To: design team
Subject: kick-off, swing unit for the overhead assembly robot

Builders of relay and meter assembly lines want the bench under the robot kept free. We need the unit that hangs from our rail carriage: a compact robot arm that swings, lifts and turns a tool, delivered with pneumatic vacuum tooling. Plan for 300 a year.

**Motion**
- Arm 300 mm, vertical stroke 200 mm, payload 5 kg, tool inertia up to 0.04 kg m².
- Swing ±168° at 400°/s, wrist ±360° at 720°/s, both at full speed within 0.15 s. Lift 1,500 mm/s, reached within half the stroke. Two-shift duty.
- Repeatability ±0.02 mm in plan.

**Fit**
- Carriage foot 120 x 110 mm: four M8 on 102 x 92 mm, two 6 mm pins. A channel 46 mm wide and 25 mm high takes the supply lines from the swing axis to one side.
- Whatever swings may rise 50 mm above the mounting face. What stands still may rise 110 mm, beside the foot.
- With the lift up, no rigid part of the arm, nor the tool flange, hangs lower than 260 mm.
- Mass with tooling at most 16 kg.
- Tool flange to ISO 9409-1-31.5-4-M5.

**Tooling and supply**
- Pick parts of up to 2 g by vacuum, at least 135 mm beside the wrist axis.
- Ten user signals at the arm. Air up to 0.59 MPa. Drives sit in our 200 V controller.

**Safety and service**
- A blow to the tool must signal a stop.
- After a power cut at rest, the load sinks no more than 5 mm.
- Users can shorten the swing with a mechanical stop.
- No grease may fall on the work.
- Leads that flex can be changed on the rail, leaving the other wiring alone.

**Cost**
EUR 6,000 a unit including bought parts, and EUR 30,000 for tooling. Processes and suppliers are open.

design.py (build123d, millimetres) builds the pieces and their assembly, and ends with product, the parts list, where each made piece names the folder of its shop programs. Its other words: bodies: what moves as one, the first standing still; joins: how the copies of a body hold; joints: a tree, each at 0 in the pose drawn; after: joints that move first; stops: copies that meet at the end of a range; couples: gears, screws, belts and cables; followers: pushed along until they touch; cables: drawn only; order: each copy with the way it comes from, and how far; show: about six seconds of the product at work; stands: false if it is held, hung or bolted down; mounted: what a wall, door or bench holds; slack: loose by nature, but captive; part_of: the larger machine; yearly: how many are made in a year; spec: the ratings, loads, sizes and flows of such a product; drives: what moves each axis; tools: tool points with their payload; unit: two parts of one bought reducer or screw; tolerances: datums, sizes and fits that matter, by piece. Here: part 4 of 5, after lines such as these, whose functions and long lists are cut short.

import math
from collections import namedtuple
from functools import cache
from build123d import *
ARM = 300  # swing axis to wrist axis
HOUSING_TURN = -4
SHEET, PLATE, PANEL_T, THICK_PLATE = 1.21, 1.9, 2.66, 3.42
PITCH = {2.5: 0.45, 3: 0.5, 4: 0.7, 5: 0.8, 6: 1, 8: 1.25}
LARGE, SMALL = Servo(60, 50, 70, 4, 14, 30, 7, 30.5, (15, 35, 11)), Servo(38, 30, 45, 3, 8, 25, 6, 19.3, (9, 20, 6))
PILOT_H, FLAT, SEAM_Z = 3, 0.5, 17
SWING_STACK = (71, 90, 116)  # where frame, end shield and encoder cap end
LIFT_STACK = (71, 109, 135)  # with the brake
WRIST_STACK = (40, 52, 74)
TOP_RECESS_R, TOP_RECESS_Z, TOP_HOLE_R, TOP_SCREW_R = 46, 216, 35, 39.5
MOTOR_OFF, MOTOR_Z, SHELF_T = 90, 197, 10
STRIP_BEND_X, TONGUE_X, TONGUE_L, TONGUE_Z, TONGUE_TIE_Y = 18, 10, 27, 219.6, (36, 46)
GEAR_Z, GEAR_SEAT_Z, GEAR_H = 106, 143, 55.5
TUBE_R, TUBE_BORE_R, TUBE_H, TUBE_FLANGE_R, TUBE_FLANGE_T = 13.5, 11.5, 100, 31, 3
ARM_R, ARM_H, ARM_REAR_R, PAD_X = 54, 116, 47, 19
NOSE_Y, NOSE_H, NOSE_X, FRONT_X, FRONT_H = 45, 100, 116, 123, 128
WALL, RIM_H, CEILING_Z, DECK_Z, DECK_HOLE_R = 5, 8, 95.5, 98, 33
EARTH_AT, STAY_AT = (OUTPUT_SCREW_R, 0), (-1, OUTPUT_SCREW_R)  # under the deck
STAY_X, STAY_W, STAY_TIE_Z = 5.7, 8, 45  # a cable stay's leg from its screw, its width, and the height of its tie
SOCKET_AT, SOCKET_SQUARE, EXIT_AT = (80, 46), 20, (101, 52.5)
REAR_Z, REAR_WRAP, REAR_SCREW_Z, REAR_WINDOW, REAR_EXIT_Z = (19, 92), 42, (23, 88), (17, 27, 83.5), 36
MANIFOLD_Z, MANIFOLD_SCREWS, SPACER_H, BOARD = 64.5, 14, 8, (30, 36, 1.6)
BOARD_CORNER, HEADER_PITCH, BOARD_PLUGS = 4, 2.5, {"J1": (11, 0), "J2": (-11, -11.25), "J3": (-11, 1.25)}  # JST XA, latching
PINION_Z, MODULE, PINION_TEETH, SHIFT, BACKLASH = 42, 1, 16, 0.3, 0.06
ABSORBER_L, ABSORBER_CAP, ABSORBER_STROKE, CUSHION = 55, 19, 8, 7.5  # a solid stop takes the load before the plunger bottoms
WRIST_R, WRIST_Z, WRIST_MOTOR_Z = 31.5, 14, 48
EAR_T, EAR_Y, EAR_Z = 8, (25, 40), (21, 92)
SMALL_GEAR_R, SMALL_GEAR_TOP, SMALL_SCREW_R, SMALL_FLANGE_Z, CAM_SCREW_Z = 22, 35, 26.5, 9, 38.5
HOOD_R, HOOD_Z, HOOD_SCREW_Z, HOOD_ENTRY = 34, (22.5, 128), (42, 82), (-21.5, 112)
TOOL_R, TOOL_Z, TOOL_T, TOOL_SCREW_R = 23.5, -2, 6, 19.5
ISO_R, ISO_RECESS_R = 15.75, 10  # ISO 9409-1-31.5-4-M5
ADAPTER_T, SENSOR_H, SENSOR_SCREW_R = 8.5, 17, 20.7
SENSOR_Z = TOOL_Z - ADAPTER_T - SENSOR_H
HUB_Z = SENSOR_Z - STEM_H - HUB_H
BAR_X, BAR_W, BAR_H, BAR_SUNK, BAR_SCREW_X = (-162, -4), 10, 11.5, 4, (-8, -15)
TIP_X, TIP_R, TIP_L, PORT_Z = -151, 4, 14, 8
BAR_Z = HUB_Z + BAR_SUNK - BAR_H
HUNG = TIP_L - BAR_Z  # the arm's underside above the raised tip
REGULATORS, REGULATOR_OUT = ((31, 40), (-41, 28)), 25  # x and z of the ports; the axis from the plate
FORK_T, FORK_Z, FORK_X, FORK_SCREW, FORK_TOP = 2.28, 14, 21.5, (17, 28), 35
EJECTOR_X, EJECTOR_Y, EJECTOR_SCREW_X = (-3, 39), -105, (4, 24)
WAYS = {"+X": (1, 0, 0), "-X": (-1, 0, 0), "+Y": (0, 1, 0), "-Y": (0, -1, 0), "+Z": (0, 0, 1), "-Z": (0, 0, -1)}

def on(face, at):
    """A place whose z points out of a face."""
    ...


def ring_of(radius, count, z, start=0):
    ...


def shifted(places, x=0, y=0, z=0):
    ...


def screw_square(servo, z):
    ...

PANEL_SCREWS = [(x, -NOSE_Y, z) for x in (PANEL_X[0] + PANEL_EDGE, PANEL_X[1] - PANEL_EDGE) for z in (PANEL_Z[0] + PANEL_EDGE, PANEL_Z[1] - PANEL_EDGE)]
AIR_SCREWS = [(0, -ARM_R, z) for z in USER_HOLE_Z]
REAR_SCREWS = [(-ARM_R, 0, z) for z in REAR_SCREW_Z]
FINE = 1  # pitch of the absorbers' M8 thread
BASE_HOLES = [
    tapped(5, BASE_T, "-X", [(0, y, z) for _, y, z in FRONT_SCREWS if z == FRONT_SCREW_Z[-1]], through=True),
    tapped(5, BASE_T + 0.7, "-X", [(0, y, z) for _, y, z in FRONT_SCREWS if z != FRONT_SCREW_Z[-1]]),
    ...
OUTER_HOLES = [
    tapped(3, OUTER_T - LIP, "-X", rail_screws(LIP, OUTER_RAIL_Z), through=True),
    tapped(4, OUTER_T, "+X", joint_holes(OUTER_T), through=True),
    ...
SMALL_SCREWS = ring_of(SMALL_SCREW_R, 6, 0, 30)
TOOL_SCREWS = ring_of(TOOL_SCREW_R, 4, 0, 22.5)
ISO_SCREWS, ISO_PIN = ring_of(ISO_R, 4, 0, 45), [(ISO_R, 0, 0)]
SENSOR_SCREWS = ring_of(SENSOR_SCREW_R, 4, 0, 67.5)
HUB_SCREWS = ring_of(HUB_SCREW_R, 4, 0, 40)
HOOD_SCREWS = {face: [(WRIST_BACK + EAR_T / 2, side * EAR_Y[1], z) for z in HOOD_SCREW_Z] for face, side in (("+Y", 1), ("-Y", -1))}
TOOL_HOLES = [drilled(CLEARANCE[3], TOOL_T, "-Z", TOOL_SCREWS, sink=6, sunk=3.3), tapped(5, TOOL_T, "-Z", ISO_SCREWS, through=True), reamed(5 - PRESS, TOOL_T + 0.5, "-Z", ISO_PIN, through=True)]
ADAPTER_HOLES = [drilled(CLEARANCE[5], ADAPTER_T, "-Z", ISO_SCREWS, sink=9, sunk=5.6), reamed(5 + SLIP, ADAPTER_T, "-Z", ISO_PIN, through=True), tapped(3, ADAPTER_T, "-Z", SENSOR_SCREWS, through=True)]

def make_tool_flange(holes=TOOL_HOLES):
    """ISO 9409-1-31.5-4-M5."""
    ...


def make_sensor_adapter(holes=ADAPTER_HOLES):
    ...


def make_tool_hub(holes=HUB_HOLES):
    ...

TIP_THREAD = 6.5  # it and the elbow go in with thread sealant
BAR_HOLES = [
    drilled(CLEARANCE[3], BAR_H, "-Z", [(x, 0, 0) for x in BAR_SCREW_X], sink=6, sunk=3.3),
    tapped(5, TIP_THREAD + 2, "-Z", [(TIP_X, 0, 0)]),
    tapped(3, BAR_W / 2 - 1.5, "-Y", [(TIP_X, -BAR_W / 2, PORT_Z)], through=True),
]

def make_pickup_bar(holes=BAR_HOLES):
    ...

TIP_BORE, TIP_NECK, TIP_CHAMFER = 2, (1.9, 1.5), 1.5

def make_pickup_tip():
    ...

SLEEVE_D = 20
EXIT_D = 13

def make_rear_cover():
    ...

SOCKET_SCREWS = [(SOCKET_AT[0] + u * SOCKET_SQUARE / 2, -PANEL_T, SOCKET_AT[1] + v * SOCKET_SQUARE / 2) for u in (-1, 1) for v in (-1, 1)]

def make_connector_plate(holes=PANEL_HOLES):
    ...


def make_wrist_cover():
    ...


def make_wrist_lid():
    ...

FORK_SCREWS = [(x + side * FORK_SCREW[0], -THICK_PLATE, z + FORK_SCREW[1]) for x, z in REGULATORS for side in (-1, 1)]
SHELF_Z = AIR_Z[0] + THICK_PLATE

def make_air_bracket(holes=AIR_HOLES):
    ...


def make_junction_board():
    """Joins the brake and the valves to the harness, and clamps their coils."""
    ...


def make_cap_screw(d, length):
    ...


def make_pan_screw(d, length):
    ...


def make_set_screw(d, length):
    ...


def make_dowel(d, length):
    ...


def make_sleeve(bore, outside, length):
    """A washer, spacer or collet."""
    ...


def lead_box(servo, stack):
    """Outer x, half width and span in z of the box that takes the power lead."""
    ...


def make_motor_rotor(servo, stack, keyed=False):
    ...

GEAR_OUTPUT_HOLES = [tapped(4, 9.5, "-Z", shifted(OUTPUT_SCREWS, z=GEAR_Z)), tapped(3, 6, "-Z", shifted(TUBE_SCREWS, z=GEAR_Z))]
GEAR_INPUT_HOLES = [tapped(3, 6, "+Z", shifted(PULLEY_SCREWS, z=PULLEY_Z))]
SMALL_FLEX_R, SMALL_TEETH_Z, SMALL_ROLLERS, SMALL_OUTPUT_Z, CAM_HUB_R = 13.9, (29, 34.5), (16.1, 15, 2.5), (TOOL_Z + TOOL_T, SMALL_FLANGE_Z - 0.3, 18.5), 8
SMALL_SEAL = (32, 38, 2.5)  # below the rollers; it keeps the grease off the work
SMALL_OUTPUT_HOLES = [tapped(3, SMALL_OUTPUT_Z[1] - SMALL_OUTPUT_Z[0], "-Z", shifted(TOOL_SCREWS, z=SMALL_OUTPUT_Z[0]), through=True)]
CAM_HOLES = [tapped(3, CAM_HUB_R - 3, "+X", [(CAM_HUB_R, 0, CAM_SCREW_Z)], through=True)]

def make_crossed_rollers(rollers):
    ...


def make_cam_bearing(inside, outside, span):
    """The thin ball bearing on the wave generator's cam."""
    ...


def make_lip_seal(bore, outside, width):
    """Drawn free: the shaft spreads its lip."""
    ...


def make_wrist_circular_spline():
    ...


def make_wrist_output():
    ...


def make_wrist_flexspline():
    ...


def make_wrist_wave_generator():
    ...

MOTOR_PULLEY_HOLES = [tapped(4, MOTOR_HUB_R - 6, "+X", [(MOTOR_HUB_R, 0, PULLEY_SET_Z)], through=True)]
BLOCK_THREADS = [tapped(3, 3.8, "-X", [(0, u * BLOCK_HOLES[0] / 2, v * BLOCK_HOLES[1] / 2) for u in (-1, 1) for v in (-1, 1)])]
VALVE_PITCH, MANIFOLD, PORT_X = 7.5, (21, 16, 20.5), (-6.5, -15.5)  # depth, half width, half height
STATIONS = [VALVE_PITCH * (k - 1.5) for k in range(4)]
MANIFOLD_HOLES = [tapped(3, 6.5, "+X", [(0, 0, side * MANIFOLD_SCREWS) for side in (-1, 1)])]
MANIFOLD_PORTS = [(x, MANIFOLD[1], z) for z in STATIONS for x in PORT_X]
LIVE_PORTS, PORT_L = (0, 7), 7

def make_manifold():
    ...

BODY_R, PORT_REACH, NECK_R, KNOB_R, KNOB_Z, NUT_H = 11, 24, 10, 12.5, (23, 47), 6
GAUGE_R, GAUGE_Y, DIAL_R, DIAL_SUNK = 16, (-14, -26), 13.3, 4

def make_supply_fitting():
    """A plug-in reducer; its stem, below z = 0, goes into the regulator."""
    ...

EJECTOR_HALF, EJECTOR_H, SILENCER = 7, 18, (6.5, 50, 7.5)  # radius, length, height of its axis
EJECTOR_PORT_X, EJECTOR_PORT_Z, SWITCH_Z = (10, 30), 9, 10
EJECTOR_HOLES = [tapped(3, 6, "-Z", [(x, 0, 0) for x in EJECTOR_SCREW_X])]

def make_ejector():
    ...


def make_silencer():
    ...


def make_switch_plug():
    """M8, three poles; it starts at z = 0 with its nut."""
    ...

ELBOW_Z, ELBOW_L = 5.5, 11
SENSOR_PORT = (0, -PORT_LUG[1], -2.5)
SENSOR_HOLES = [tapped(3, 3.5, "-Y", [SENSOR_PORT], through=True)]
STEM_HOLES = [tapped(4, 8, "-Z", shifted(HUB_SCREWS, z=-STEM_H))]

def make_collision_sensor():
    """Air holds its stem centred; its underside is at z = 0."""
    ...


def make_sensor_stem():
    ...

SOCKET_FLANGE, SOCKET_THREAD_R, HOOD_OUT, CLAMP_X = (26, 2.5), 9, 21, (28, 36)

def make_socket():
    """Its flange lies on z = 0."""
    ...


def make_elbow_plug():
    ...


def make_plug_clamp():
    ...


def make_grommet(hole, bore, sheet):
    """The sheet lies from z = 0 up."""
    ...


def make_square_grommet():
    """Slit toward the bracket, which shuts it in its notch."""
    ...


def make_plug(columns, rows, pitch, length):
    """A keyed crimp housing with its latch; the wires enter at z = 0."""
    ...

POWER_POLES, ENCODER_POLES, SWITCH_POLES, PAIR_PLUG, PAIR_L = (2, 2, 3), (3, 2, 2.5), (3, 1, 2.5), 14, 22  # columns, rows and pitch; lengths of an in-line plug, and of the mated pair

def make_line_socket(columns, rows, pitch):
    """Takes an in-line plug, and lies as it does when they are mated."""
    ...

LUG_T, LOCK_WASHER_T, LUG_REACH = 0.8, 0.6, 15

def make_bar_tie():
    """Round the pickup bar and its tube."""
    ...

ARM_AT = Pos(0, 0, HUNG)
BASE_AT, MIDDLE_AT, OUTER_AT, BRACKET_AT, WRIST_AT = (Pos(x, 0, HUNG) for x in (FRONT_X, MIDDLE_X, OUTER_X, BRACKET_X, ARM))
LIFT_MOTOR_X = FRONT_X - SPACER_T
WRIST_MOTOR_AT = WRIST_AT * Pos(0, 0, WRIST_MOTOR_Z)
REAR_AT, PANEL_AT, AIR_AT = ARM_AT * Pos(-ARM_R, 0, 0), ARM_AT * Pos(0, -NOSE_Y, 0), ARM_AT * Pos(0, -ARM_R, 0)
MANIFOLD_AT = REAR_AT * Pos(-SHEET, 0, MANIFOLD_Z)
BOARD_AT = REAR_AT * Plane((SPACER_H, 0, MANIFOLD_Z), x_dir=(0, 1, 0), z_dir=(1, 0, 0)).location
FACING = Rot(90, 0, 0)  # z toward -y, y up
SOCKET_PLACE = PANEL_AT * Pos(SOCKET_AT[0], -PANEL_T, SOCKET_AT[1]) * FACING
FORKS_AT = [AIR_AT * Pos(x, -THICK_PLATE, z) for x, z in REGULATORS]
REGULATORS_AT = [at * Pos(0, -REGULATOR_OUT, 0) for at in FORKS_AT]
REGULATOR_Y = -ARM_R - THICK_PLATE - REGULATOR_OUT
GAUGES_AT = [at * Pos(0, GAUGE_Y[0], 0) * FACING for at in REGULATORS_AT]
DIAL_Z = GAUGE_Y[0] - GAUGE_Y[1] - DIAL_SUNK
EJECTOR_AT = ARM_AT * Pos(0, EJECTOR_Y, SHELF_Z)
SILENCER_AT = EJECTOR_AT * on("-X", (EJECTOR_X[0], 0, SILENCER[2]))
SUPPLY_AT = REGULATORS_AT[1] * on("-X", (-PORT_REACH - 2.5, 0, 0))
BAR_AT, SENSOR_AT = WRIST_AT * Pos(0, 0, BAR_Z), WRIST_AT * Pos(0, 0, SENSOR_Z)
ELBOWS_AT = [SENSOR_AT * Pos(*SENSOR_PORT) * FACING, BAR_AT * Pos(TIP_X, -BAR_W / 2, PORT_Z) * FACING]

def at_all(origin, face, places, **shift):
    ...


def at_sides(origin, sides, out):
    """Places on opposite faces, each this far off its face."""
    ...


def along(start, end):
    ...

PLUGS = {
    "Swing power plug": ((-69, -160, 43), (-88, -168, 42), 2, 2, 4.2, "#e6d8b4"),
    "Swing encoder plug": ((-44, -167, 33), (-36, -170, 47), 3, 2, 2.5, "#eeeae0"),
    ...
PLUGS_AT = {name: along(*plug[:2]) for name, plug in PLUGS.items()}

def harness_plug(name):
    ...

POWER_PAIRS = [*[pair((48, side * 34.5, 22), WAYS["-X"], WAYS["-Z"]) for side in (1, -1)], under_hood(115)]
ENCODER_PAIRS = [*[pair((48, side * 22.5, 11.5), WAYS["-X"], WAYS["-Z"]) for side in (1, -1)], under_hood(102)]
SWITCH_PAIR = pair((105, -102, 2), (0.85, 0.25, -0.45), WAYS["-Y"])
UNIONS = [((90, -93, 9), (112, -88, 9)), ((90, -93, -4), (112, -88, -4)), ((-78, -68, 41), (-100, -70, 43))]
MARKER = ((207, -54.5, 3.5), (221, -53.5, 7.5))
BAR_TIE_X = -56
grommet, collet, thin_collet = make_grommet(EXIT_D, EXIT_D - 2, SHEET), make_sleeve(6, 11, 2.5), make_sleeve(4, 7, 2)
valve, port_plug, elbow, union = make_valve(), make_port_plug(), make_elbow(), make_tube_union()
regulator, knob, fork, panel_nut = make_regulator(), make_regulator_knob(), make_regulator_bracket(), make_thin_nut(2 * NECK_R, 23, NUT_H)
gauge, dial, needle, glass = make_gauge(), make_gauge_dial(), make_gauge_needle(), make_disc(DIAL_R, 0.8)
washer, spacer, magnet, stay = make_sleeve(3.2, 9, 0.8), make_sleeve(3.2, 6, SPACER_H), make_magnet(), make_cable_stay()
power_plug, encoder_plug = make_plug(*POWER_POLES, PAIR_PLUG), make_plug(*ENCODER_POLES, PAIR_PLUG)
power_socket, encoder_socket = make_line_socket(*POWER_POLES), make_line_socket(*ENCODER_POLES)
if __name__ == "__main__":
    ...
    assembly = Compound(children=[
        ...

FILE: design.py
        WRIST_MOTOR_AT * make_motor_rotor(SMALL, WRIST_STACK),  # Wrist motor rotor-1
        *[at * make_cap_screw(3, 12) for at in at_all(WRIST_MOTOR_AT, "+Z", screw_square(SMALL, SMALL.flange))],  # Wrist motor screw
        WRIST_AT * make_wrist_circular_spline(),  # Wrist circular spline-1
        WRIST_AT * make_crossed_rollers(SMALL_ROLLERS),  # Wrist rollers-1
        WRIST_AT * Pos(0, 0, SMALL_FLANGE_Z) * make_lip_seal(*SMALL_SEAL),  # Wrist output seal-1
        WRIST_AT * make_wrist_output(),  # Wrist output-1
        WRIST_AT * make_wrist_flexspline(),  # Wrist flexspline-1
        WRIST_AT * make_wrist_wave_generator(),  # Wrist wave generator-1
        WRIST_AT * make_cam_bearing(9.5, SMALL_FLEX_R - 0.45, SMALL_TEETH_Z),  # Wrist cam bearing-1
        WRIST_AT * on("+X", (SMALL.shaft / 2 - FLAT + 4, 0, CAM_SCREW_Z)) * make_set_screw(3, 4),  # Cam set screw, thread lock-1
        WRIST_AT * on("+X", (WRIST_R - 0.3, 0, CAM_SCREW_Z)) * make_set_screw(5, 5),  # Grease plug, thread lock-1
        *[at * make_cap_screw(3, 10) for at in at_all(WRIST_AT, "-Z", SMALL_SCREWS, z=SMALL_FLANGE_Z)],  # Wrist reducer screw
        WRIST_AT * make_wrist_cover(),  # Wrist cover-1
        WRIST_AT * Pos(0, 0, HOOD_Z[1]) * make_wrist_lid(),  # Wrist lid-1
        WRIST_AT * Pos(HOOD_ENTRY[0], -EAR_Y[1], HOOD_ENTRY[1]) * FACING * make_square_grommet(),  # Wrist grommet-1
        *[at * make_pan_screw(4, 6) for at in at_sides(WRIST_AT, HOOD_SCREWS, SHEET)],  # Wrist cover screw, thread lock
        WRIST_AT * Pos(0, 0, TOOL_Z) * make_tool_flange(),  # Tool flange-1
        *[at * make_cap_screw(3, 6) for at in at_all(WRIST_AT, "-Z", TOOL_SCREWS, z=TOOL_Z + TOOL_HOLES[0].sunk)],  # Tool flange screw
        WRIST_AT * Pos(ISO_R, 0, TOOL_Z - 5) * make_dowel(5, 10),  # Tool dowel-1
        WRIST_AT * Pos(0, 0, TOOL_Z - ADAPTER_T) * make_sensor_adapter(),  # Sensor adapter-1
        *[at * make_cap_screw(5, 8) for at in at_all(WRIST_AT, "-Z", ISO_SCREWS, z=TOOL_Z - ADAPTER_T + ADAPTER_HOLES[0].sunk)],  # Adapter screw
        SENSOR_AT * make_collision_sensor(),  # Collision sensor-1
        SENSOR_AT * make_sensor_stem(),  # Sensor stem-1
        *[at * make_cap_screw(3, 25) for at in at_all(SENSOR_AT, "-Z", SENSOR_SCREWS)],  # Sensor screw
        WRIST_AT * Pos(0, 0, HUB_Z) * make_tool_hub(),  # Tool hub-1
        *[at * make_cap_screw(4, 20) for at in at_all(WRIST_AT, "-Z", HUB_SCREWS, z=HUB_Z)],  # Hub screw
        BAR_AT * make_pickup_bar(),  # Pickup bar-1
        *[BAR_AT * on("-Z", (x, 0, BAR_HOLES[0].sunk)) * make_cap_screw(3, 16) for x in BAR_SCREW_X],  # Bar screw
        BAR_AT * Pos(TIP_X, 0, 0) * make_pickup_tip(),  # Pickup tip-1
        BAR_AT * Pos(BAR_TIE_X, 0, 0) * make_bar_tie(),  # Bar tie-1
        *[at * elbow for at in ELBOWS_AT],  # Elbow
        *[at * on("+X", (ELBOW_L, 0, ELBOW_Z)) * thin_collet for at in ELBOWS_AT],  # Elbow collet
        REAR_AT * make_rear_cover(),  # Rear cover-1
        *[at * make_pan_screw(3, 6) for at in at_all(ARM_AT, "-X", REAR_SCREWS, x=-SHEET)],  # Rear cover screw, thread lock
        REAR_AT * on("-X", (0, 0, REAR_EXIT_Z)) * grommet,  # Rear grommet-1

        MANIFOLD_AT * make_manifold(),  # Manifold-1
        *[MANIFOLD_AT * Pos(-MANIFOLD[0], 0, z) * valve for z in STATIONS],  # Valve
        *[MANIFOLD_AT * on("+Y", p) * Pos(0, 0, PORT_L) * port_plug for k, p in enumerate(MANIFOLD_PORTS) if k not in LIVE_PORTS],  # Port plug
        BOARD_AT * make_junction_board(),  # Junction board-1
        *[BOARD_AT * Pos(0, side * MANIFOLD_SCREWS, -SPACER_H) * spacer for side in (-1, 1)],  # Board spacer
        *[BOARD_AT * Pos(0, side * MANIFOLD_SCREWS, BOARD[2]) * make_cap_screw(3, 16) for side in (-1, 1)],  # Manifold screw
        PANEL_AT * make_connector_plate(),  # Connector plate-1
        *[at * make_pan_screw(3, 8) for at in at_all(ARM_AT, "-Y", PANEL_SCREWS, y=-PANEL_T)],  # Connector plate screw, thread lock
        PANEL_AT * Pos(EXIT_AT[0], 0, EXIT_AT[1]) * FACING * make_grommet(EXIT_D, EXIT_D - 2, PANEL_T),  # Side grommet-1
        SOCKET_PLACE * make_socket(),  # User socket-1
        *[at * make_pan_screw(2.5, 5) for at in at_all(PANEL_AT, "-Y", SOCKET_SCREWS, y=-SOCKET_FLANGE[1])],  # Socket screw, thread lock
        SOCKET_PLACE * make_elbow_plug(),  # Elbow plug-1
        SOCKET_PLACE * Pos(0, 0, HOOD_OUT) * make_plug_clamp(),  # Plug clamp-1
        AIR_AT * make_air_bracket(),  # Air bracket-1
        *[at * make_cap_screw(5, 10) for at in at_all(ARM_AT, "-Y", AIR_SCREWS, y=-THICK_PLATE)],  # Air bracket screw, thread lock
        *[at * fork for at in FORKS_AT],  # Regulator bracket
        *[at * washer for at in at_all(AIR_AT, "-Y", FORK_SCREWS, y=-FORK_T)],  # Fork washer
        *[at * make_pan_screw(3, 6) for at in at_all(AIR_AT, "-Y", FORK_SCREWS, y=-FORK_T - 0.8)],  # Fork screw, thread lock
        *[at * regulator for at in REGULATORS_AT],  # Regulator
        *[at * knob for at in REGULATORS_AT],  # Regulator knob
        *[at * Pos(0, 0, FORK_Z + FORK_T) * panel_nut for at in REGULATORS_AT],  # Regulator nut
        *[at * on(face, (side * PORT_REACH, 0, 0)) * collet for at in REGULATORS_AT for face, side in (("-X", -1), ("+X", 1))],  # Regulator collet
        *[at * gauge for at in GAUGES_AT],  # Gauge
        *[at * Pos(0, 0, DIAL_Z) * dial for at in GAUGES_AT],  # Gauge dial
        *[at * Pos(0, 0, DIAL_Z + 0.6) * Rot(0, 0, 225) * needle for at in GAUGES_AT],  # Gauge needle
        *[at * Pos(0, 0, DIAL_Z + DIAL_SUNK - 1.2) * glass for at in GAUGES_AT],  # Gauge glass
        SUPPLY_AT * make_supply_fitting(),  # Supply fitting-1
        EJECTOR_AT * make_ejector(),  # Ejector-1
        SILENCER_AT * make_silencer(),  # Silencer-1
        SILENCER_AT * Pos(0, 0, 9) * make_sleeve(2 * SILENCER[0] - 2, 2 * SILENCER[0] + 0.4, 7),  # Silencer ring-1
        EJECTOR_AT * on("+X", (EJECTOR_X[1] + 3, 0, SWITCH_Z)) * make_switch_plug(),  # Switch plug-1
        *[EJECTOR_AT * on("-Z", (x, 0, -THICK_PLATE)) * make_cap_screw(3, 8) for x in EJECTOR_SCREW_X],  # Ejector screw
        *[along(*ends) * union for ends in UNIONS],  # Tube union
        *[ARM_AT * at.location * power_plug for at in POWER_PAIRS],  # Motor power plug
        *[ARM_AT * at.location * power_socket for at in POWER_PAIRS],  # Motor power socket
        *[ARM_AT * at.location * encoder_plug for at in ENCODER_PAIRS],  # Motor encoder plug
        *[ARM_AT * at.location * encoder_socket for at in ENCODER_PAIRS],  # Motor encoder socket
        ARM_AT * SWITCH_PAIR.location * make_plug(*SWITCH_POLES, PAIR_PLUG),  # Switch lead plug-1
        ARM_AT * SWITCH_PAIR.location * make_line_socket(*SWITCH_POLES),  # Switch lead socket-1
        along(*MARKER) * make_sleeve(9, 10.5, 14),  # Marker sleeve-1
        PLUGS_AT["Swing power plug"] * harness_plug("Swing power plug"),  # Swing power plug-1
        PLUGS_AT["Swing encoder plug"] * harness_plug("Swing encoder plug"),  # Swing encoder plug-1
        PLUGS_AT["User plug"] * harness_plug("User plug"),  # User plug-1
        PLUGS_AT["Lift power plug"] * harness_plug("Lift power plug"),  # Lift power plug-1
        PLUGS_AT["Lift encoder plug"] * harness_plug("Lift encoder plug"),  # Lift encoder plug-1
        PLUGS_AT["Wrist power plug"] * harness_plug("Wrist power plug"),  # Wrist power plug-1
        PLUGS_AT["Wrist encoder plug"] * harness_plug("Wrist encoder plug"),  # Wrist encoder plug-1
        PLUGS_AT["Valve plug"] * harness_plug("Valve plug"),  # Valve plug-1
        PLUGS_AT["Stop plug"] * harness_plug("Stop plug"),  # Stop plug-1
    ])

# ---------------------------------------------------------------- pieces

IVORY, GREY, BLUE, BLACK = "#ece8dc paint", "#b4b6ba paint", "#1e88d8 plastic", "#1c1c1e plastic"
A356, AL6061, AL7075, AL5052, DC01, C45, STAINLESS = "aluminium A356", "aluminium 6061-T6", "aluminium 7075-T6", "aluminium 5052-H32", "steel DC01", "steel C45", "stainless steel 304"
MADE = {
    "Housing": (A356, IVORY), "Arm": (A356, IVORY), "Wrist bracket": (A356, GREY),
    "Joint ring": (C45, "chrome"), "Hollow pulley": (AL6061, "aluminium"), "Cable tube": (AL6061, "aluminium"),
    "Slide base": (AL7075, "aluminium"), "Middle slider": (AL7075, "aluminium"), "Outer slider": (AL7075, "aluminium"),
    "Motor spacer": (AL6061, "aluminium"), "Pinion": ("alloy steel 42CrMo4", "steel"), "Rack": ("alloy steel 42CrMo4", "blackened steel"),
    "Stop bracket": (AL7075, "aluminium"), "Lift foot": (AL7075, "aluminium"), "Drip tray": (AL6061, "aluminium"), "Lower stop": (C45, "blackened steel"), "Upper pad": ("rubber", "#c8a048 plastic"),
    "Stop pad": ("rubber", "#c8a048 plastic"), "Lower pad": ("rubber", "#c8a048 plastic"),
    "Wrist housing": (AL6061, "#26262a anodised"), "Tool flange": (C45, "blackened steel"),
    "Sensor adapter": (AL6061, "aluminium"), "Tool hub": (AL6061, "aluminium"), "Pickup bar": (AL6061, "aluminium"), "Pickup tip": (AL6061, "aluminium"),
    "Belt cover": (DC01, IVORY), "Rear cover": (DC01, IVORY), "Connector plate": (DC01, IVORY), "Bottom cover": (DC01, "zinc steel"),
    "Harness plate": (DC01, "zinc steel"), "Locating strip": (STAINLESS, "stainless steel"),
    "Wrist cover": (STAINLESS, "stainless steel"), "Wrist lid": (STAINLESS, "stainless steel"),
    "Cable guide": (DC01, "#b8a878 zinc"), "Cable clip": (DC01, "#c8a868 zinc"),
    "Air bracket": (AL5052, "aluminium"), "Regulator bracket": (DC01, "zinc steel"), "Junction board": ("FR4", "green"),
    "Belt cover end": (DC01, IVORY), "Nut plate": ("mild steel S235", "zinc steel"), "Cable stay": (DC01, "zinc steel"),
}
STANDARD = {  # name: standard, copies. Screws named so are bought with a locking patch; the others get a drop of medium thread locker when they are fitted.
    "Reducer screw": ("ISO4762 M4x30", 12), "Output screw": ("ISO4762 M4x16", 12), "Swing motor screw": ("ISO4762 M4x20", 4), "Pulley screw, thread lock": ("ISO4762 M3x10", 4), "Tube screw": ("ISO4762 M3x8", 3),
    "Pulley set screw, thread lock": ("ISO4026 M4x6", 1), "Belt cover screw": ("ISO7045 M3x6", 4), "Harness plate screw": ("ISO7045 M3x6", 3), "Strip screw": ("ISO4762 M5x8", 2), "Stop screw": ("ISO4762 M6x10", 2),
    "Bottom cover screw, thread lock": ("ISO7045 M3x6", 6), "Base screw": ("ISO4762 M5x16", 6), "Base dowel": ("ISO2338 4x12", 2), "Lift motor screw": ("ISO4762 M4x30", 4), "Pinion set screw, thread lock": ("ISO4026 M4x4", 2),
    "Block screw": ("ISO4762 M3x8", 32), "Rail screw": ("ISO4762 M3x8", 24), "Absorber nut": ("ISO4035 M8x1", 2), "Stop bracket screw": ("ISO4762 M3x16", 3),
    "Pinion bearing inner ring": ("BEARING 6804", 1), "Pinion bearing outer ring": ("BEARING 6804", 1), "Magnet": ("MAGNET 8x5", 4), "Foot dowel": ("ISO2338 5x10", 1), "Mount pin": ("ISO2338 6x14", 1), "Stay screw": ("ISO4762 M3x8", 2),
    "Rack screw": ("ISO4762 M3x10", 8), "Rack dowel": ("ISO2338 3x10", 2), "Slider screw": ("ISO4762 M4x12", 4), "Tray screw": ("ISO4762 M3x10", 2), "Clip screw, thread lock": ("ISO7045 M3x6", 2), "Guide screw, thread lock": ("ISO7045 M3x6", 3),
    "Bracket screw": ("ISO4762 M4x16", 4), "Bracket dowel": ("ISO2338 4x12", 4), "Wrist screw": ("ISO4762 M4x16", 4), "Wrist O-ring": ("ORING 30x1", 1), "Wrist motor screw": ("ISO4762 M3x12", 4),
    "Cam set screw, thread lock": ("ISO4026 M3x4", 1), "Grease plug, thread lock": ("ISO4026 M5x5", 1), "Wrist reducer screw": ("ISO4762 M3x10", 6), "Wrist cover screw, thread lock": ("ISO7045 M4x6", 4),
    "Tool flange screw": ("ISO4762 M3x6", 4), "Tool dowel": ("ISO2338 5x10", 1), "Adapter screw": ("ISO4762 M5x8", 4), "Sensor screw": ("ISO4762 M3x25", 4), "Hub screw": ("ISO4762 M4x20", 4), "Bar screw": ("ISO4762 M3x16", 2),
    "Rear cover screw, thread lock": ("ISO7045 M3x6", 2), "Manifold screw": ("ISO4762 M3x16", 2), "Connector plate screw, thread lock": ("ISO7045 M3x8", 4), "Socket screw, thread lock": ("ISO7045 M2.5x5", 4),
    "Air bracket screw, thread lock": ("ISO4762 M5x10", 2), "Fork screw, thread lock": ("ISO7045 M3x6", 4), "Earth screw": ("ISO4762 M4x8", 1), "Ejector screw": ("ISO4762 M3x8", 2),
}
BRIGHT_SCREWS = ("Stop screw", "Base screw", "Bracket screw", "Wrist reducer screw", "Rail screw")


def thread(d, pitch, start, end, male=False):
    return {"male": male, "d": d, "pitch": pitch, "from": list(start), "to": list(end)}


def threads(table):
    return [thread(h.d, h.pitch, p, Vector(p) - Vector(WAYS[h.face]) * h.depth) for h in table if h.kind == "tap" for p in h.places]


def motor_parts(axis, frame_g, stator_g, rotor_g, shield_g, bearing_g, finish):
    return {f"{axis} motor frame": (finish, frame_g), f"{axis} motor stator": ("copper", stator_g), f"{axis} motor rotor": ("steel", rotor_g), f"{axis} motor shield": (finish, shield_g),
            f"{axis} motor bearing": ("steel", bearing_g), f"{axis} motor encoder": ("#1c6030 plastic", 20), f"{axis} motor cap": (finish, 20)}


PLANNED_THREADS = {
    "Slide base": {"threads": threads(BASE_HOLES)}, "Outer slider": {"threads": threads(OUTER_HOLES)}, "Pickup bar": {"threads": threads(BAR_HOLES)},
    "Pickup tip": {"threads": [thread(5, PITCH[5], (0, 0, TIP_THREAD), (0, 0, TIP_NECK[1]), True)]},
}
SWING_MOTOR, LIFT_MOTOR, WRIST_MOTOR = (f"AC servo motor 200 V {rating} 3000 rpm, 6000 rpm at most, with absolute encoder" for rating in ("400 W 1.3 Nm", "400 W 1.3 Nm, 24 V 2.2 Nm brake,", "50 W 0.16 Nm"))
SWING_GEAR, WRIST_GEAR = "hollow shaft strain wave reducer size 25, 50:1", "strain wave reducer size 11, 50:1"
REGULATOR, EJECTOR, SENSOR = "pressure regulator with gauge, 0.1 to 0.8 MPa", "vacuum ejector with silencer and 24 V vacuum switch", "pneumatic collision sensor 47 mm with 24 V switch"
VALVES = "valve manifold with four solenoid valves 24 V 0.35 W"
POWER_PAIR, ENCODER_PAIR, SWITCH_LEAD_PAIR = (f"keyed and latching in-line plug and socket, {rating}" for rating in ("4-pole, 3 mm pitch, 250 V 8.5 A", "6-pole, 2.5 mm pitch", "3-pole, 2.5 mm pitch"))
BOUGHT = {  # unit: its parts with finish, grams and threads
    SWING_MOTOR: motor_parts("Swing", 250, 560, 260, 100, 45, IVORY),
    LIFT_MOTOR: {**motor_parts("Lift", 250, 560, 280, 150, 45, "aluminium"), "Lift motor brake": ("blackened steel", 330)},
    WRIST_MOTOR: motor_parts("Wrist", 55, 130, 55, 24, 8, "aluminium"),
    SWING_GEAR: {"Swing circular spline": ("blackened steel", 560, threads(GEAR_OUTPUT_HOLES)), "Swing inner ring": ("steel", 190), "Swing outer ring": ("steel", 350), "Swing rollers": ("steel", 55), "Swing flexspline": ("steel", 75),
                 "Swing input cover": ("steel", 290), "Swing wave generator": ("steel", 260, threads(GEAR_INPUT_HOLES)), "Swing cam bearing": ("steel", 40), "Swing lower bearing": ("steel", 28), "Swing upper bearing": ("steel", 32),
                 "Swing input seal": ("black rubber", 10), "Swing output seal": ("black rubber", 10)},
    WRIST_GEAR: {"Wrist circular spline": ("blackened steel", 170), "Wrist rollers": ("steel", 10), "Wrist output": ("blackened steel", 85, threads(SMALL_OUTPUT_HOLES)), "Wrist flexspline": ("steel", 12),
                 "Wrist wave generator": ("steel", 22, threads(CAM_HOLES)), "Wrist cam bearing": ("steel", 8), "Wrist output seal": ("black rubber", 1)},
    "timing pulley 5M, 24 teeth, 15 wide, one flange, bore 14": {"Motor pulley": ("aluminium", 50, threads(MOTOR_PULLEY_HOLES))},
    "parallel key DIN 6885 A 5 x 5 x 12": {"Pinion key": ("steel", 2)},
    "toothed belt 320-5M-15": {"Belt": ("black rubber", 18)},
    "miniature guide rail size 12, 230 long, drilled at 40 pitch": {"Rail": ("stainless steel", 140)},
    "linear guide carriage size 12 with wipers": {"Guide block": ("steel", 30, threads(BLOCK_THREADS)), "Block cap": (BLACK, 2)},
    "shock absorber M8x1, 8 mm stroke": {"Absorber": ("#b0a898 paint", 14, [thread(8, FINE, (0, 0, 0), (0, 0, -ABSORBER_L), True)]), "Absorber plunger": ("#eee8d8 plastic", 2)},
    VALVES: {"Manifold": ("aluminium", 70, threads(MANIFOLD_HOLES)), "Valve": ("#d8d8d4 plastic", 14)},
    "blanking plug for 4 mm push-in port": {"Port plug": ("#e8e8e4 plastic", 0.5)},
    "large washer ISO 7093 for M3": {"Fork washer": ("zinc steel", 0.35)},
    "serrated lock washer DIN 6798 A 4.3": {"Earth washer": ("zinc steel", 0.1)},
    "crimp ring terminal M4 for 0.75 mm2": {"Earth lug": ("zinc steel", 0.7)},
    "spacer 6 x 3.2 x 8": {"Board spacer": ("brass", 1.4)},
    "self-adhesive felt 2 mm thick, 41 x 90 with two holes": {"Drip felt": ("#d8d4c8 plastic", 2)},
    REGULATOR: {"Regulator": ("#3c3034 plastic", 28, [thread(2 * NECK_R, 1, (0, 0, KNOB_Z[0]), (0, 0, FORK_Z), True)]), "Regulator knob": (BLUE, 6), "Regulator nut": (BLACK, 2, [thread(2 * NECK_R, 1, (0, 0, 0), (0, 0, NUT_H))]),
                "Regulator collet": (BLUE, 0.3), "Gauge": ("#5c585c paint", 16), "Gauge dial": ("#ece6d4 paint", 1), "Gauge needle": (BLUE, 0.1), "Gauge glass": ("clear", 0.5)},
    "plug-in reducer 6 to 4 mm": {"Supply fitting": (BLACK, 3)},
    "push-in reducing union 6 to 4 mm": {"Tube union": (BLACK, 4)},
    "push-in elbow M3 for 4 mm tube": {"Elbow": (BLACK, 2, [thread(3, PITCH[3], (0, 0, 0), (0, 0, -3), True)]), "Elbow collet": (BLUE, 0.1)},
    EJECTOR: {"Ejector": ("#dcdad8 plastic", 30, threads(EJECTOR_HOLES)), "Silencer": ("#c4c0b8 plastic", 4), "Silencer ring": (BLUE, 0.5), "Switch plug": (BLACK, 6)},
    SENSOR: {"Collision sensor": ("#1c1c20 paint", 105, threads(SENSOR_HOLES)), "Sensor stem": ("aluminium", 25, threads(STEM_HOLES))},
    "circular socket 19-pole, square flange": {"User socket": (BLACK, 9, [thread(2 * SOCKET_THREAD_R, 1, (0, 0, SOCKET_FLANGE[1] + 8), (0, 0, SOCKET_FLANGE[1]), True)])},
    "circular elbow plug 19-pole with cable clamp": {"Elbow plug": (BLACK, 22, [thread(2 * SOCKET_THREAD_R, 1, (0, 0, SOCKET_FLANGE[1] + 3), (0, 0, SOCKET_FLANGE[1] + 8))]), "Plug clamp": ("zinc steel", 7)},
    "rubber grommet 24 x 19 for 2 mm sheet": {"Harness grommet": ("black rubber", 2)},
    "rubber grommet 13 x 11 for 1.2 mm sheet": {"Rear grommet": ("black rubber", 0.5)},
    "slit rubber grommet 13 x 11 for 2.7 mm sheet": {"Side grommet": ("black rubber", 0.5)},
    "slit rubber edge grommet 12 x 12": {"Wrist grommet": ("black rubber", 1)},
    POWER_PAIR: {"Motor power plug": (BLACK, 1.5), "Motor power socket": (BLACK, 2)},
    ENCODER_PAIR: {"Motor encoder plug": ("#eeeae0 plastic", 1.5), "Motor encoder socket": ("#eeeae0 plastic", 2)},
    SWITCH_LEAD_PAIR: {"Switch lead plug": ("#eeeae0 plastic", 1), "Switch lead socket": ("#eeeae0 plastic", 1)},
    "marker sleeve 9 x 14": {"Marker sleeve": ("#eeeeea plastic", 0.3)},
    "cable tie 2.5 x 140": {"Bar tie": ("#eeeeea plastic", 0.4)},
    **{f"keyed crimp plug {columns * rows}-pole, {pitch} mm pitch, for the {name.lower()[:-5]} lead": {name: (f"{colour} plastic", 4)} for name, (_, _, columns, rows, pitch, colour) in PLUGS.items()},
}
COUNT = {**{name: count for name, (_, count) in STANDARD.items()}, "Guide block": 8, "Block cap": 16, "Rail": 4, "Valve": 4, "Fork washer": 4, "Port plug": 6, "Tube union": len(UNIONS), "Regulator collet": 4,
         **dict.fromkeys((*BOUGHT[POWER_PAIR], *BOUGHT[ENCODER_PAIR]), len(POWER_PAIRS)),
         **dict.fromkeys(("Stop pad", "Cable stay", "Swing motor bearing", "Lift motor bearing", "Wrist motor bearing", "Absorber", "Absorber plunger", "Board spacer", "Regulator bracket", "Regulator", "Regulator knob", "Regulator nut",
                          "Gauge", "Gauge dial", "Gauge needle", "Gauge glass", "Elbow", "Elbow collet"), 2)}


def copies(*names):
    """All copies of each piece; (name, first, last) gives some of them."""
    spans = [name if isinstance(name, tuple) else (name, 1, COUNT.get(name, 1)) for name in names]
    return [f"{name}-{k}" for name, first, last in spans for k in range(first, last + 1)]


def stator_side(motor):
    return [name for name in BOUGHT[motor] if "rotor" not in name]


# ---------------------------------------------------------------- order of assembly


def put(way, travel, *names):
    way = [round(c, 4) for c in (way if isinstance(way, Vector) else Vector(WAYS[way]))]
    return {"put": [names[0]] if str(names[0]).startswith("@") else copies(*names), "from": way, "travel": travel}


def first(*names):
    return {"put": copies(*names)}


def group(name, way, travel, *steps):
    return [{"group": name, "steps": list(steps)}, put(way, travel, "@" + name)]


def slanted(face):
    """A direction of the housing."""
    return Vector(WAYS[face]).rotate(Axis.Z, HOUSING_TURN)


def blocks(low, high):
    return ("Guide block", low, high), ("Block cap", 2 * low - 1, 2 * high)


def regulator_parts(k):
    return [(name, 2 * k - 1, 2 * k) if "collet" in name else (name, k, k) for name in BOUGHT[REGULATOR]]


def pairs(unit, low, high):
    return [(name, low, high) for name in BOUGHT[unit]]


def absorber_steps(k):
    return [put("+Z", 80, ("Absorber", k, k), ("Absorber plunger", k, k)), put("+Z", 45, ("Absorber nut", k, k))]


SWING_STEPS = [
    first("Housing"), put("+Z", 10, "Mount pin"),
    *group("swing reducer", "-Z", 70, first(*BOUGHT[SWING_GEAR]), put("+Z", 10, "Hollow pulley"), put("+Z", 30, "Pulley screw, thread lock")),
    put("-Z", 30, "Joint ring"), put("-Z", 40, "Reducer screw"),
    # The belt is laid slack round the hollow pulley; the motor's pulley is lowered into its loop, and the motor is drawn out against it, and clamped.
    put("-Z", 25, "Nut plate"), {**first("Belt"), "in_place": "threaded"},
    *group("swing motor", "+Z", 60, first(*BOUGHT[SWING_MOTOR]), put("-Z", 30, "Motor pulley"), put(slanted("+X"), 10, "Pulley set screw, thread lock")), put("+Z", 130, "Swing motor screw"),
    *group("belt cover", slanted("-Y"), 75, first("Belt cover"), put(slanted("-Y"), 5, "Belt cover end")), put(slanted("+X"), 10, ("Belt cover screw", 1, 2)), put(slanted("-X"), 10, ("Belt cover screw", 3, 4)),
    put("-Z", 105, "Cable tube"), put("-Z", 12, "Tube screw"), put("-Z", 15, ("Stop screw", 1, 1)),
    *group("harness plate", "+Z", 15, first("Harness plate"), put("+Z", 8, "Harness grommet")), put("+Z", 10, "Harness plate screw"),
    put(slanted("+Y"), 10, "Locating strip"), put(slanted("+Y"), 15, "Strip screw"),
    *group("arm", "-Z", 30, first("Arm"), put("+Z", 15, ("Stop screw", 2, 2))), put("-Z", 120, "Output screw"),
    put("-Z", 105, "Earth washer"), put("-Z", 105, "Earth lug"), put("-Z", 110, "Earth screw"), put("-Z", 105, "Cable stay"), put("-Z", 110, "Stay screw"),
]
# Each stage's blocks are run onto their rails first. Its plate is then laid on them with its shoulders against the blocks on the rack's side, and the others are tightened last.
SLIDE_STEPS = [
    first("Outer slider"), put("-X", 10, ("Rail", 3, 4)), put("-X", 15, ("Rail screw", 13, 24)), put("+Z", 245, *blocks(5, 8)), put("-X", 10, "Rack"), put("+X", 20, "Rack screw"),
    put("-X", 10, "Lower stop"), put("-X", 15, "Foot dowel"), *group("lift foot", "-X", 20, first("Lift foot"), put("+Z", 8, ("Magnet", 3, 4))), put("+X", 25, "Slider screw"),
    put("+X", 10, ("Bracket dowel", 1, 2)), *absorber_steps(2), put("-Y", 10, "Cable guide"), put("-Y", 25, "Guide screw, thread lock"),
    *group("middle slider", "-X", 25, first("Middle slider"), put("-X", 25, ("Rail", 1, 2)), put("-X", 25, ("Rail screw", 1, 12)), put("-Z", 22, ("Magnet", 1, 2)), put("+Z", 5, "Upper pad"), put("+X", 15, "Lower pad")),
    put("-X", 25, ("Block screw", 17, 32)), put("-Z", 130, *blocks(1, 4)),
    *group("slide base", "-X", 30, first("Slide base"), put("-X", 10, "Base dowel"), *absorber_steps(1)), put("-X", 20, ("Block screw", 1, 16)),
    *group("stop bracket", "+Y", 20, first("Stop bracket"), put("-Z", 5, "Stop pad")), put("+Y", 25, "Stop bracket screw"),
    # The pinion stands on its hub while its bearing is pressed on. It then slides onto the motor's shaft, up to a feeler gauge of the bearing's float on the spacer's pilot.
    *group("lift motor", "-X", 60, first(*BOUGHT[LIFT_MOTOR]), put("+Y", 8, "Pinion key"), put("+X", 35, "Motor spacer"),
           *group("pinion", "+X", 30, first("Pinion"), put("+X", 35, "Pinion bearing inner ring", "Pinion bearing outer ring")),
           put("+Y", 25, ("Pinion set screw, thread lock", 1, 1)), put("+Z", 25, ("Pinion set screw, thread lock", 2, 2))), put("-X", 165, "Lift motor screw"),
    put("+X", 20, "Rack dowel"),
]
WRIST_STEPS = [
    first("Wrist housing"), put("+Z", 50, "Wrist O-ring"), put("+Z", 80, *BOUGHT[WRIST_MOTOR]), put("+Z", 90, "Wrist motor screw"),
    put("-Z", 35, *BOUGHT[WRIST_GEAR]), put("-Z", 20, "Wrist reducer screw"), put("+X", 35, "Cam set screw, thread lock"), put("+X", 10, "Grease plug, thread lock"),
    *group("tool flange", "-Z", 10, first("Tool flange"), put("-Z", 10, "Tool dowel")), put("-Z", 15, "Tool flange screw"),
]
TOOL_STEPS = [
    put("-Z", 12, "Sensor adapter"), put("-Z", 20, "Adapter screw"),
    *group("sensor", "-Z", 10, first(*BOUGHT[SENSOR]), put("-Y", 8, ("Elbow", 1, 1), ("Elbow collet", 1, 1))), put("-Z", 45, "Sensor screw"),
    put("-Z", 10, "Tool hub"), put("-Z", 25, "Hub screw"),
    *group("pickup bar", "-Z", 15, first("Pickup bar"), put("-Z", 8, "Pickup tip"), put("-Y", 8, ("Elbow", 2, 2), ("Elbow collet", 2, 2))), put("-Z", 25, "Bar screw"),
]
AIR_STEPS = [
    first("Air bracket"), put("-Y", 10, "Regulator bracket"), put("-Y", 5, "Fork washer"), put("-Y", 10, "Fork screw, thread lock"),
    put("-Y", 40, *regulator_parts(1)), put("-Y", 40, *regulator_parts(2)), put("-X", 15, "Supply fitting"),
    put("-Y", 20, *BOUGHT[EJECTOR]), put("-Z", 12, "Ejector screw"),
]
ORDER = [
    *SWING_STEPS,
    *group("slide", "+X", 160, *SLIDE_STEPS),
    *[{**first(("Base screw", k, k + 2)), "path": [[-17, 0, 0], [0, side * 15, 0]]} for k, side in ((1, -1), (4, 1))],
    *group("wrist bracket", "+X", 15, first("Wrist bracket"), put("+X", 10, ("Bracket dowel", 3, 4))), put("+X", 20, "Bracket screw"),
    *group("wrist", "+X", 15, *WRIST_STEPS), put("+X", 45, "Wrist screw"),
    # The harness is drawn down the hollow shaft, and tied to the strip and the stays, which has no step here; then the motors and the flexing leads are plugged in
    *[{**first(*pairs(POWER_PAIR, k, k)), "path": [[0, -6 * side, -6], [0, 0, -30]]} for k, side in ((1, 1), (2, -1))], put("-Z", 25, *pairs(ENCODER_PAIR, 1, 2)),
    put("-Y", 25, *pairs(ENCODER_PAIR, 3, 3)), put("-Y", 25, *pairs(POWER_PAIR, 3, 3)),
    *group("wrist cover", "+X", 65, first("Wrist cover"), put("+Z", 5, "Wrist lid"), put("-X", 18, "Wrist grommet")), put("+Y", 10, ("Wrist cover screw, thread lock", 1, 2)), put("-Y", 10, ("Wrist cover screw, thread lock", 3, 4)),
    *group("rear cover", "-X", 25, first("Rear cover"), put("-X", 8, "Rear grommet"), put("-X", 10, *BOUGHT[VALVES]), put("+X", 5, "Board spacer"), put("+X", 5, "Junction board"), put("+X", 20, "Manifold screw"), put("+Y", 15, "Port plug")),
    put("-X", 10, "Rear cover screw, thread lock"),
    *group("connector plate", "-Y", 15, first("Connector plate"), put("-Y", 8, "Side grommet"), put("-Y", 12, "User socket"), put("-Y", 10, "Socket screw, thread lock")),
    put("-Y", 10, "Connector plate screw, thread lock"), put("-Y", 10, "Cable clip"), put("-Y", 25, "Clip screw, thread lock"), put("-Y", 10, "Elbow plug", "Plug clamp"),
    put("-Z", 10, "Bottom cover"), put("-Z", 10, "Bottom cover screw, thread lock"),
    *group("drip tray", "-Z", 10, first("Drip tray"), put("+Z", 15, "Drip felt")), put("-Z", 25, "Tray screw"),
    *TOOL_STEPS,
    *group("air bracket", "-Y", 15, *AIR_STEPS), put("-Y", 15, "Air bracket screw, thread lock"),
    # Unions, marker and plugs come on their tubes and leads
    put("+X", 15, ("Tube union", 1, 2)), put("-X", 15, ("Tube union", 3, 3)), put("-Y", 15, "Marker sleeve"), put("-Y", 15, *BOUGHT[SWITCH_LEAD_PAIR]), {**first("Bar tie"), "in_place": "tied"},
    *[put("-Y", 45, name) for name in sorted(PLUGS, key=lambda name: -PLUGS[name][0][1])],
]

# ---------------------------------------------------------------- cables and tubes

SLEEVE = [(0, 0, 218), (0, 10, 228), (2, 34, 231), (1, 57, 230), (-7, 71, 208), (-14, 70, 180), (-28, 64, 156), (-52, 48, 138), (-72, 16, 124), (-76, -22, 110), (-73, -56, 89), (-72, -90, 63), (-76, -110, 45)]
BUNDLE_R, FREE_FROM, LEAD_UP = 7, 4, 95  # the sleeve hangs free from this point on, past its ties, and its end is swung up this far, toward the rail's duct
RUBBER, BLUE_TUBE, CLEAR_TUBE, WHITE_TIE = "black rubber", "#1e88d8 plastic", "#dcd8c8 plastic", "#eeeeea plastic"


def cable(d, finish, *runs):
    """Runs of (body, points); the cable's direction at each point follows from its neighbours."""
    points = [(body, Vector(p) + Vector(0, 0, HUNG)) for body, run in runs for p in run]
    chords = [(b - a).normalized() for (_, a), (_, b) in zip(points, points[1:])]
    ways = [chords[0], *[(a + b).normalized() for a, b in zip(chords, chords[1:])], chords[-1]]
    return {"d": d, "finish": finish, "through": [[body, [round(c, 2) for c in p], [round(c, 3) for c in way]] for (body, p), way in zip(points, ways)]}


def from_plug(name):
    entry, face = (Vector(p) for p in PLUGS[name][:2])
    return [(entry + face) / 2, entry + (entry - face).normalized() * 4]


def from_port(k):
    x, y, z = MANIFOLD_PORTS[LIVE_PORTS[k]]
    return [(x - ARM_R - SHEET, y + out, z + MANIFOLD_Z) for out in (PORT_L - 4, PORT_L + 6)]


def to_socket(place):
    return [place.from_local_coords((0, 0, PAIR_L + out)) for out in (5, -3)]


def from_pair(place):
    """Out of an in-line pair's plug."""
    return [place.from_local_coords((0, 0, out)) for out in (3, -5)]


def in_union(k, *offsets):
    """Points on a union's axis; its 6 mm end is the negative one."""
    middle, toward = (Vector(p) for p in UNIONS[k])
    return [middle + (toward - middle).normalized() * offset for offset in offsets]


def on_board(plug):
    y, z = BOARD_PLUGS[plug]
    return SPACER_H + BOARD[2] + 9 - ARM_R, y, MANIFOLD_Z + z


def harness(start, angle=None):
    """From its loose end through the sleeve and down the swing joint's tube, at this angle in the bundle."""
    x, y, _ = (0, 0, 0) if angle is None else ring_of(BUNDLE_R, 1, 0, angle)[0]
    return ("harness end", [*start, *SLEEVE[:FREE_FROM - 1:-1]]), ("housing", [*SLEEVE[FREE_FROM - 1:0:-1], (x, y, TOP_RECESS_Z - 2)]), ("arm", [(x, y, GEAR_Z + TUBE_H - 20), (x, y, GEAR_Z + 4)])


def down_stay(x, y, *onward):
    """From the tube's mouth over the lift motor, and down a cable stay through its tie."""
    return "arm", [(x / 2, 0.35 * y, 94), (x, 0.75 * y, 80), (x, y, STAY_TIE_Z + 16), (x, y, STAY_TIE_Z), *onward]


def wrist_lead(y, places, inside):
    """From its plug in the arm out of the arm's side, through the clip, round the rolling loop, up the guide and to its socket under the wrist cover."""
    at = lambda *points: [(x, y, z) for x, z in points]
    dz = -2.5 if y < -52 else 2.5
    return (("arm", [*from_pair(places[1]), *inside, (EXIT_AT[0] + dz, -NOSE_Y - 1, EXIT_AT[1]), (EXIT_AT[0] + dz + 1, y - 3, EXIT_AT[1] + 5), *at((111 + dz, 73), (122, 84), (132, 83.5), (137, 75), (136.5, 58))]), ("middle", at((131, 28), (138, 8), (152, 4), (166, 18))),
            ("outer", [*at((169.5, 60), (169.5, 108), (169.5, 190), (169, 211), (174, 220), (181, 219.5), (183.5, 209), (178.5, 170), (186, 112), (204, 81), (221, 76), (250, 88), (271, 106 + dz)), (ARM + HOOD_ENTRY[0], -EAR_Y[1], HOOD_ENTRY[1] + dz), *to_socket(places[2])]))


def round_wrist_motor(*heights):
    """Under the cover, round the motor's front to its leads' entry."""
    return [(ARM + x, y, z) for (x, y, _), z in zip(ring_of(24.5, 8, 0, -15), heights)]


def tie(body, at, way, radius=5.5, finish=WHITE_TIE):
    """A cable tie round a bundle, with its tail."""
    across = Plane(at, z_dir=way)
    return cable(1.6, finish, (body, [across.from_local_coords(p) for p in ring_of(radius, 6, 0) + [(radius, -1, 0), (radius + 1, 4, 0)]]))


def sleeve_tie(y):
    """Round the sleeve and the locating strip's tongue."""
    r, z = SLEEVE_D / 2 + 0.8, SLEEVE[2][2]
    half = [(TONGUE_X + 0.8, TONGUE_Z - 0.3), (r, z), (0.7 * r, z + 0.7 * r)]
    loop = [(0, z + r), *[(-x, up) for x, up in half[::-1]], (0, TONGUE_Z - 0.8), *half, (1, z + r)]
    return cable(1.6, BLACK, ("housing", [Vector(x, y, up).rotate(Axis.Z, HOUSING_TURN) for x, up in loop]))


# Their coil pays out the 500 mm of tube and 430 mm of lead that the lift's bottom and either end of the wrist's turn ask for; its second turn lies behind the first
COIL = [(254, -47, 2), (268, -44, -22), (258, -42, -46), (245, -39, -30), (250, -37, -7), (262, -36, -4), (271, -35, -24), (261, -33, -47), (248, -29, -31), (253, -20, -9)]
TOOL_RUN = [(187, -55, -3), (215, -54, 6), (235, -52, 6), *COIL, (268, 12, -2), (296, 33, 0), (324, 22, 1), (337, -8, 0)]
(REG_1_X, REG_1_Z), (REG_2_X, REG_2_Z) = REGULATORS
EJECTOR_PORT = lambda k: (EJECTOR_PORT_X[k], EJECTOR_Y + EJECTOR_HALF + 1, SHELF_Z + EJECTOR_PORT_Z)
PLUG_MOUTH = (SOCKET_AT[0] + CLAMP_X[0], -NOSE_Y - PANEL_T - HOOD_OUT, SOCKET_AT[1])

# Electrics. The drives and the two-channel stop circuit are in the controller's cabinet, fed with 200 to 230 V AC, and each drive trips on overload.
#   The stop button has the drives brake the axes; then it drops the brake and opens the motor contactor. If the power fails, the drives short their motors' windings, and the brake bites within 20 ms.
#   Rails, all from the controller: motor phases 200 V (swing and lift 2.5 A rated, 7.5 A peak; wrist 1.1 A, 3.3 A peak); 24 V DC 0.5 A for the brake; 24 V DC 0.5 A for valves and switches; 5 V 0.3 A with backup cell for the encoders.
#   Swing motor: axis 2 drive, swing power plug (9 A), 4 x 0.75 mm2 outside the housing; its encoder by the swing encoder plug.
#   Lift motor: axis 3 drive, lift power plug (15 A), 4 x 0.75 mm2 through the hollow shaft to an in-line pair in the arm; its encoder likewise, by the lift encoder plug.
#   Wrist motor: axis 4 drive, wrist power plug, 4 x 0.3 mm2 through the hollow shaft; the rolling loop is a lead of its own between two in-line pairs. Its encoder likewise, by the wrist encoder plug.
#   Brake (24 V 0.35 A): two cores of its own from the controller's fused brake output, where each stop channel opens one pole, so that no single short keeps it released; valve plug, J1 and J2 of the junction board.
#   Four valves (15 mA each): the controller's hand outputs, valve plug, six more cores of 0.2 mm2, J1 and J3.
#   Air, 0.59 MPa at most, comes through the hollow shaft to the manifold; valve 1 feeds the sensor's regulator, valve 4 the ejector's.
#   User signals: user plug, ten lines to poles 1 to 10 of the user socket. Vacuum switch: hand input, three more cores of the same lead, poles 13 to 15; all 13 cores have 0.14 mm2 and are 1.1 mm thick.
#   Collision switch (normally closed): stop input, stop plug, poles 11 and 12. There is no fan.
#   Earth: each power lead's fourth core goes to its motor's frame, which earths the housing and the wrist; that of the lift's lead also to a screw of its own in the arm.
#   Between the strip's ties and the stays' the lines are loose, greased cores, 250 mm long and untwisted at mid-swing.
LIFT_LEAD_Z = PINION_Z + LARGE.frame / 2 + 4.5
CABLES = [
    cable(SLEEVE_D, "#2a2a2c plastic", ("housing", SLEEVE[:FREE_FROM]), ("harness end", SLEEVE[FREE_FROM:])),
    cable(6, RUBBER, ("harness end", [*from_plug("Swing power plug"), (-58, -122, 58), (-51, -104, 92)]), ("housing", [(-51, -91, 200), (-43, -88, 235), (-40, -87.6, MOTOR_Z + lead_box(LARGE, SWING_STACK)[2])])),
    cable(6, RUBBER, ("harness end", [*from_plug("Swing encoder plug"), (-62, -130, 36), (-60, -110, 70), (-55, -102, 110)]), ("housing", [(-53, -96, 258), (-47, -90, 279), (-41, -87.5, MOTOR_Z + SWING_STACK[1])])),
    cable(5, "#8c2830 plastic", *harness(from_plug("Lift power plug"), 51), down_stay(8.3, 36, (12, 35, 29), *to_socket(POWER_PAIRS[0]))),
    cable(5, RUBBER, ("arm", [*from_pair(POWER_PAIRS[0]), (68, 35, 30), (76, 34, 48), (75, 24, 67), (66, 7, 77), (LIFT_MOTOR_X - lead_box(LARGE, LIFT_STACK)[2], 0, LIFT_LEAD_Z)])),
    cable(2.4, "#88b028 plastic", ("arm", [(EARTH_AT[0] - LUG_REACH + 4, 0, DECK_Z - 2.1), (19, 3, 94), (14, 20, 82), (12.5, 36, 62), (12.5, 37, STAY_TIE_Z), (16, 36, 29), to_socket(POWER_PAIRS[0])[1]])),
    cable(4.5, "#8c8c90 plastic", *harness(from_plug("Lift encoder plug"), 103), down_stay(8, 41, (9, 37, 28), (13, 28, 16), *to_socket(ENCODER_PAIRS[0]))),
    cable(4.5, "#8c8c90 plastic", ("arm", [*from_pair(ENCODER_PAIRS[0]), (70, 27, 18), (82, 34, 38), (81, 28, 62), (66, 18, 75), (34, 14, 77), (12, 5, 78), (LIFT_MOTOR_X - LIFT_STACK[1], 0, LIFT_LEAD_Z)])),
    cable(5, "#28489c plastic", *harness(from_plug("Valve plug"), 155), down_stay(1.2, 36, (-5, 34, 29), (-20, 31, 26), (-32, 25, 40), (-32, 17, 57), on_board("J1"))),
    cable(5, RUBBER, *harness(from_plug("Wrist power plug"), 0), down_stay(-1.2, -36, (6, -35, 28), *to_socket(POWER_PAIRS[1]))),
    cable(5, RUBBER, *wrist_lead(-50, POWER_PAIRS, [(68, -35, 24), (88, -35.5, 29), (101, -36, 43)])),

    cable(4, RUBBER, ("outer", [*from_pair(POWER_PAIRS[2]), *round_wrist_motor(110, 96, 80, 70), (ARM - 21.5, 4, 73), (ARM - 21.5, 0, WRIST_MOTOR_Z + lead_box(SMALL, WRIST_STACK)[2])])),
    cable(5, RUBBER, *harness(from_plug("Wrist encoder plug"), 206), down_stay(-1.2, -41, (1, -37, 27), (8, -28, 15), *to_socket(ENCODER_PAIRS[1]))),
    cable(5, RUBBER, *wrist_lead(-55.5, ENCODER_PAIRS, [(68, -28, 18), (84, -35, 33), (95, -36, 45)])),
    cable(4, RUBBER, ("outer", [*from_pair(ENCODER_PAIRS[2]), *round_wrist_motor(101, 104, 104, 103), (ARM - 21.5, 4, WRIST_MOTOR_Z + WRIST_STACK[1] + 3)])),
    cable(5, "#b0683c plastic", *harness(from_plug("User plug"), 309), down_stay(3.8, -41, (10, -40, 33), (26, -37, 31), (48, -36, 37), (68, -35, 46), (78, -39, 46))),
    cable(3, "#b82830 plastic", *harness(from_plug("Stop plug"), 257), down_stay(3, -36, (10, -35, 36), (26, -35, 36), (48, -36, 42), (68, -36, 42), (78, -39, 42))),
    cable(3, RUBBER, ("arm", [(34, -7, 76), (20, -16, 76), (-10, -22, 73), (-28, -25, 66), (-32, -19, 56), on_board("J2")])),
    cable(4, "#a02830 plastic", ("arm", [on_board("J3"), (-31.5, -6, 56), (-34, -4, 44), (-44, -3, 36), (-55, -2.5, 34), (-72, -10, 27), (-88, -34, 32), (-92, -44, 52), (-90, -34, 64)])),
    cable(6, CLEAR_TUBE, *harness([(-165, -150, -48), (-136, -146, -24), (-107, -138, -2), (-86, -124, 26)]),
          down_stay(0.6, 41.5, (-5, 38, 24), (-20, 27, 16), (-34, 14, 24), (-43, 4, 35), (-55, 2.3, 38), (-72, -4, 34), (-82, -26, 32), (-74, -44, 42), (-66, -36, 52), (-65.7, -21, MANIFOLD_Z - 12))),
    cable(4, CLEAR_TUBE, ("arm", [*from_port(0), (-90, 48, 30), (-104, 42, 8), (-88, 26, 0), (-72, 6, 16), (-78, -24, 22), (-102, -56, 24), (-106, -76, 28), (REG_2_X - PORT_REACH - 20, REGULATOR_Y, REG_2_Z)])),
    cable(4, CLEAR_TUBE, ("arm", [*from_port(1), (-108, 48, 54), (-130, 42, 14), (-112, 34, -8), (-80, 18, 6), (-72, -6, 22), (-92, -32, 26), (-104, -52, 36), *in_union(2, 17, 2)])),
    cable(6, BLUE_TUBE, ("arm", [*in_union(2, -2, -17), (-41, -65, 37), (-20, -72, 38), (-4, REGULATOR_Y, REG_1_Z), (REG_1_X - PORT_REACH, REGULATOR_Y, REG_1_Z)])),
    cable(6, BLUE_TUBE, ("arm", [(REG_1_X + PORT_REACH, REGULATOR_Y, REG_1_Z), (70, -84, 41), (89, -88, 37), (99, -86, 22), (88, -80, 7), (60, -76, 3), (30, -74, 3), (13, -82, 4), EJECTOR_PORT(0)])),
    cable(6, BLUE_TUBE, ("arm", [(REG_2_X + PORT_REACH, REGULATOR_Y, REG_2_Z), (-2, -85, 27), (28, -97, 23), (58, -96, 14), *in_union(0, -13, -2)])),
    cable(4, BLUE_TUBE, ("arm", in_union(0, 2, 13)), ("middle", [(130, -74, -12), (160, -58, -20)]), ("outer", [*shifted(TOOL_RUN, z=-2), (344, -18, -16)]), ("tool", [(338, -28, -27), *[(ARM + x, SENSOR_PORT[1] - ELBOW_Z, SENSOR_Z + SENSOR_PORT[2]) for x in (ELBOW_L + 10, ELBOW_L - 4)]])),
    cable(6, CLEAR_TUBE, ("arm", [EJECTOR_PORT(1), (34, -86, 4), (52, -84, 1), *in_union(1, -13, -2)])),
    cable(4, CLEAR_TUBE, ("arm", in_union(1, 2, 13)), ("middle", [(130, -76, -7), (160, -60, -12)]), ("outer", [*shifted(TOOL_RUN, z=2), (336, -16, -22)]),
          ("tool", [(329, -16, -48), (308, -20, -62), (280, -11, -60), (ARM + BAR_TIE_X, -7.3, BAR_Z + 5), (190, -9, BAR_Z + 7), (ARM + TIP_X + ELBOW_L, -BAR_W / 2 - ELBOW_Z, BAR_Z + PORT_Z)])),
    cable(4.5, "#c8c8c8 plastic", ("arm", [(EJECTOR_X[1] + 38, EJECTOR_Y, SHELF_Z + SWITCH_Z), *from_pair(SWITCH_PAIR)[::-1]])),
    cable(9, RUBBER, ("arm", [PLUG_MOUTH, (132, -67, 48)])),
    cable(4.5, "#c8c8c8 plastic", ("arm", [*to_socket(SWITCH_PAIR)[::-1], (150, -76, -14), (170, -70, -2), (176, -70, 18), (162, -68, 40), (135, -67, 45), shifted([PLUG_MOUTH], z=-2)[0]])),
    cable(3, RUBBER, ("arm", [shifted([PLUG_MOUTH], z=2)[0], (135, -66, 52), (162, -68, 46), (178, -70, 20)]), ("outer", [(187, -64, 5), (197, -54, 0), *shifted(TOOL_RUN[1:], y=2.5), (349, -12, -14)]), ("tool", [(342, -6, -27), (ARM + TOOL_R, 0, -22)])),
    tie("arm", (177, -70, 18), (0, 0, 1)), tie("outer", (254, -46, 2), (1, 0.3, -0.8)), tie("outer", (247, -37, -18), (0.2, 0.1, 1), 4.5), tie("outer", (338, -8, 0), (0.4, -1, -0.5)), tie("arm", (-84, 22, 3), (1, -1.2, 0.7), 6),
    tie("outer", (221, -53, 76), (1, 0, 0.1), 6.2, BLACK), tie("arm", (124, -53, 84), (1, 0, 0), 6.2, BLACK),
    tie("arm", (135.5, -53.5, 65), (0, 0, 1), 7.5, BLACK), *[tie("outer", (172, -53, z), (0, 0, 1), 9.5, BLACK) for z in (173, 196)],  # these hold the ends of the rolling loop
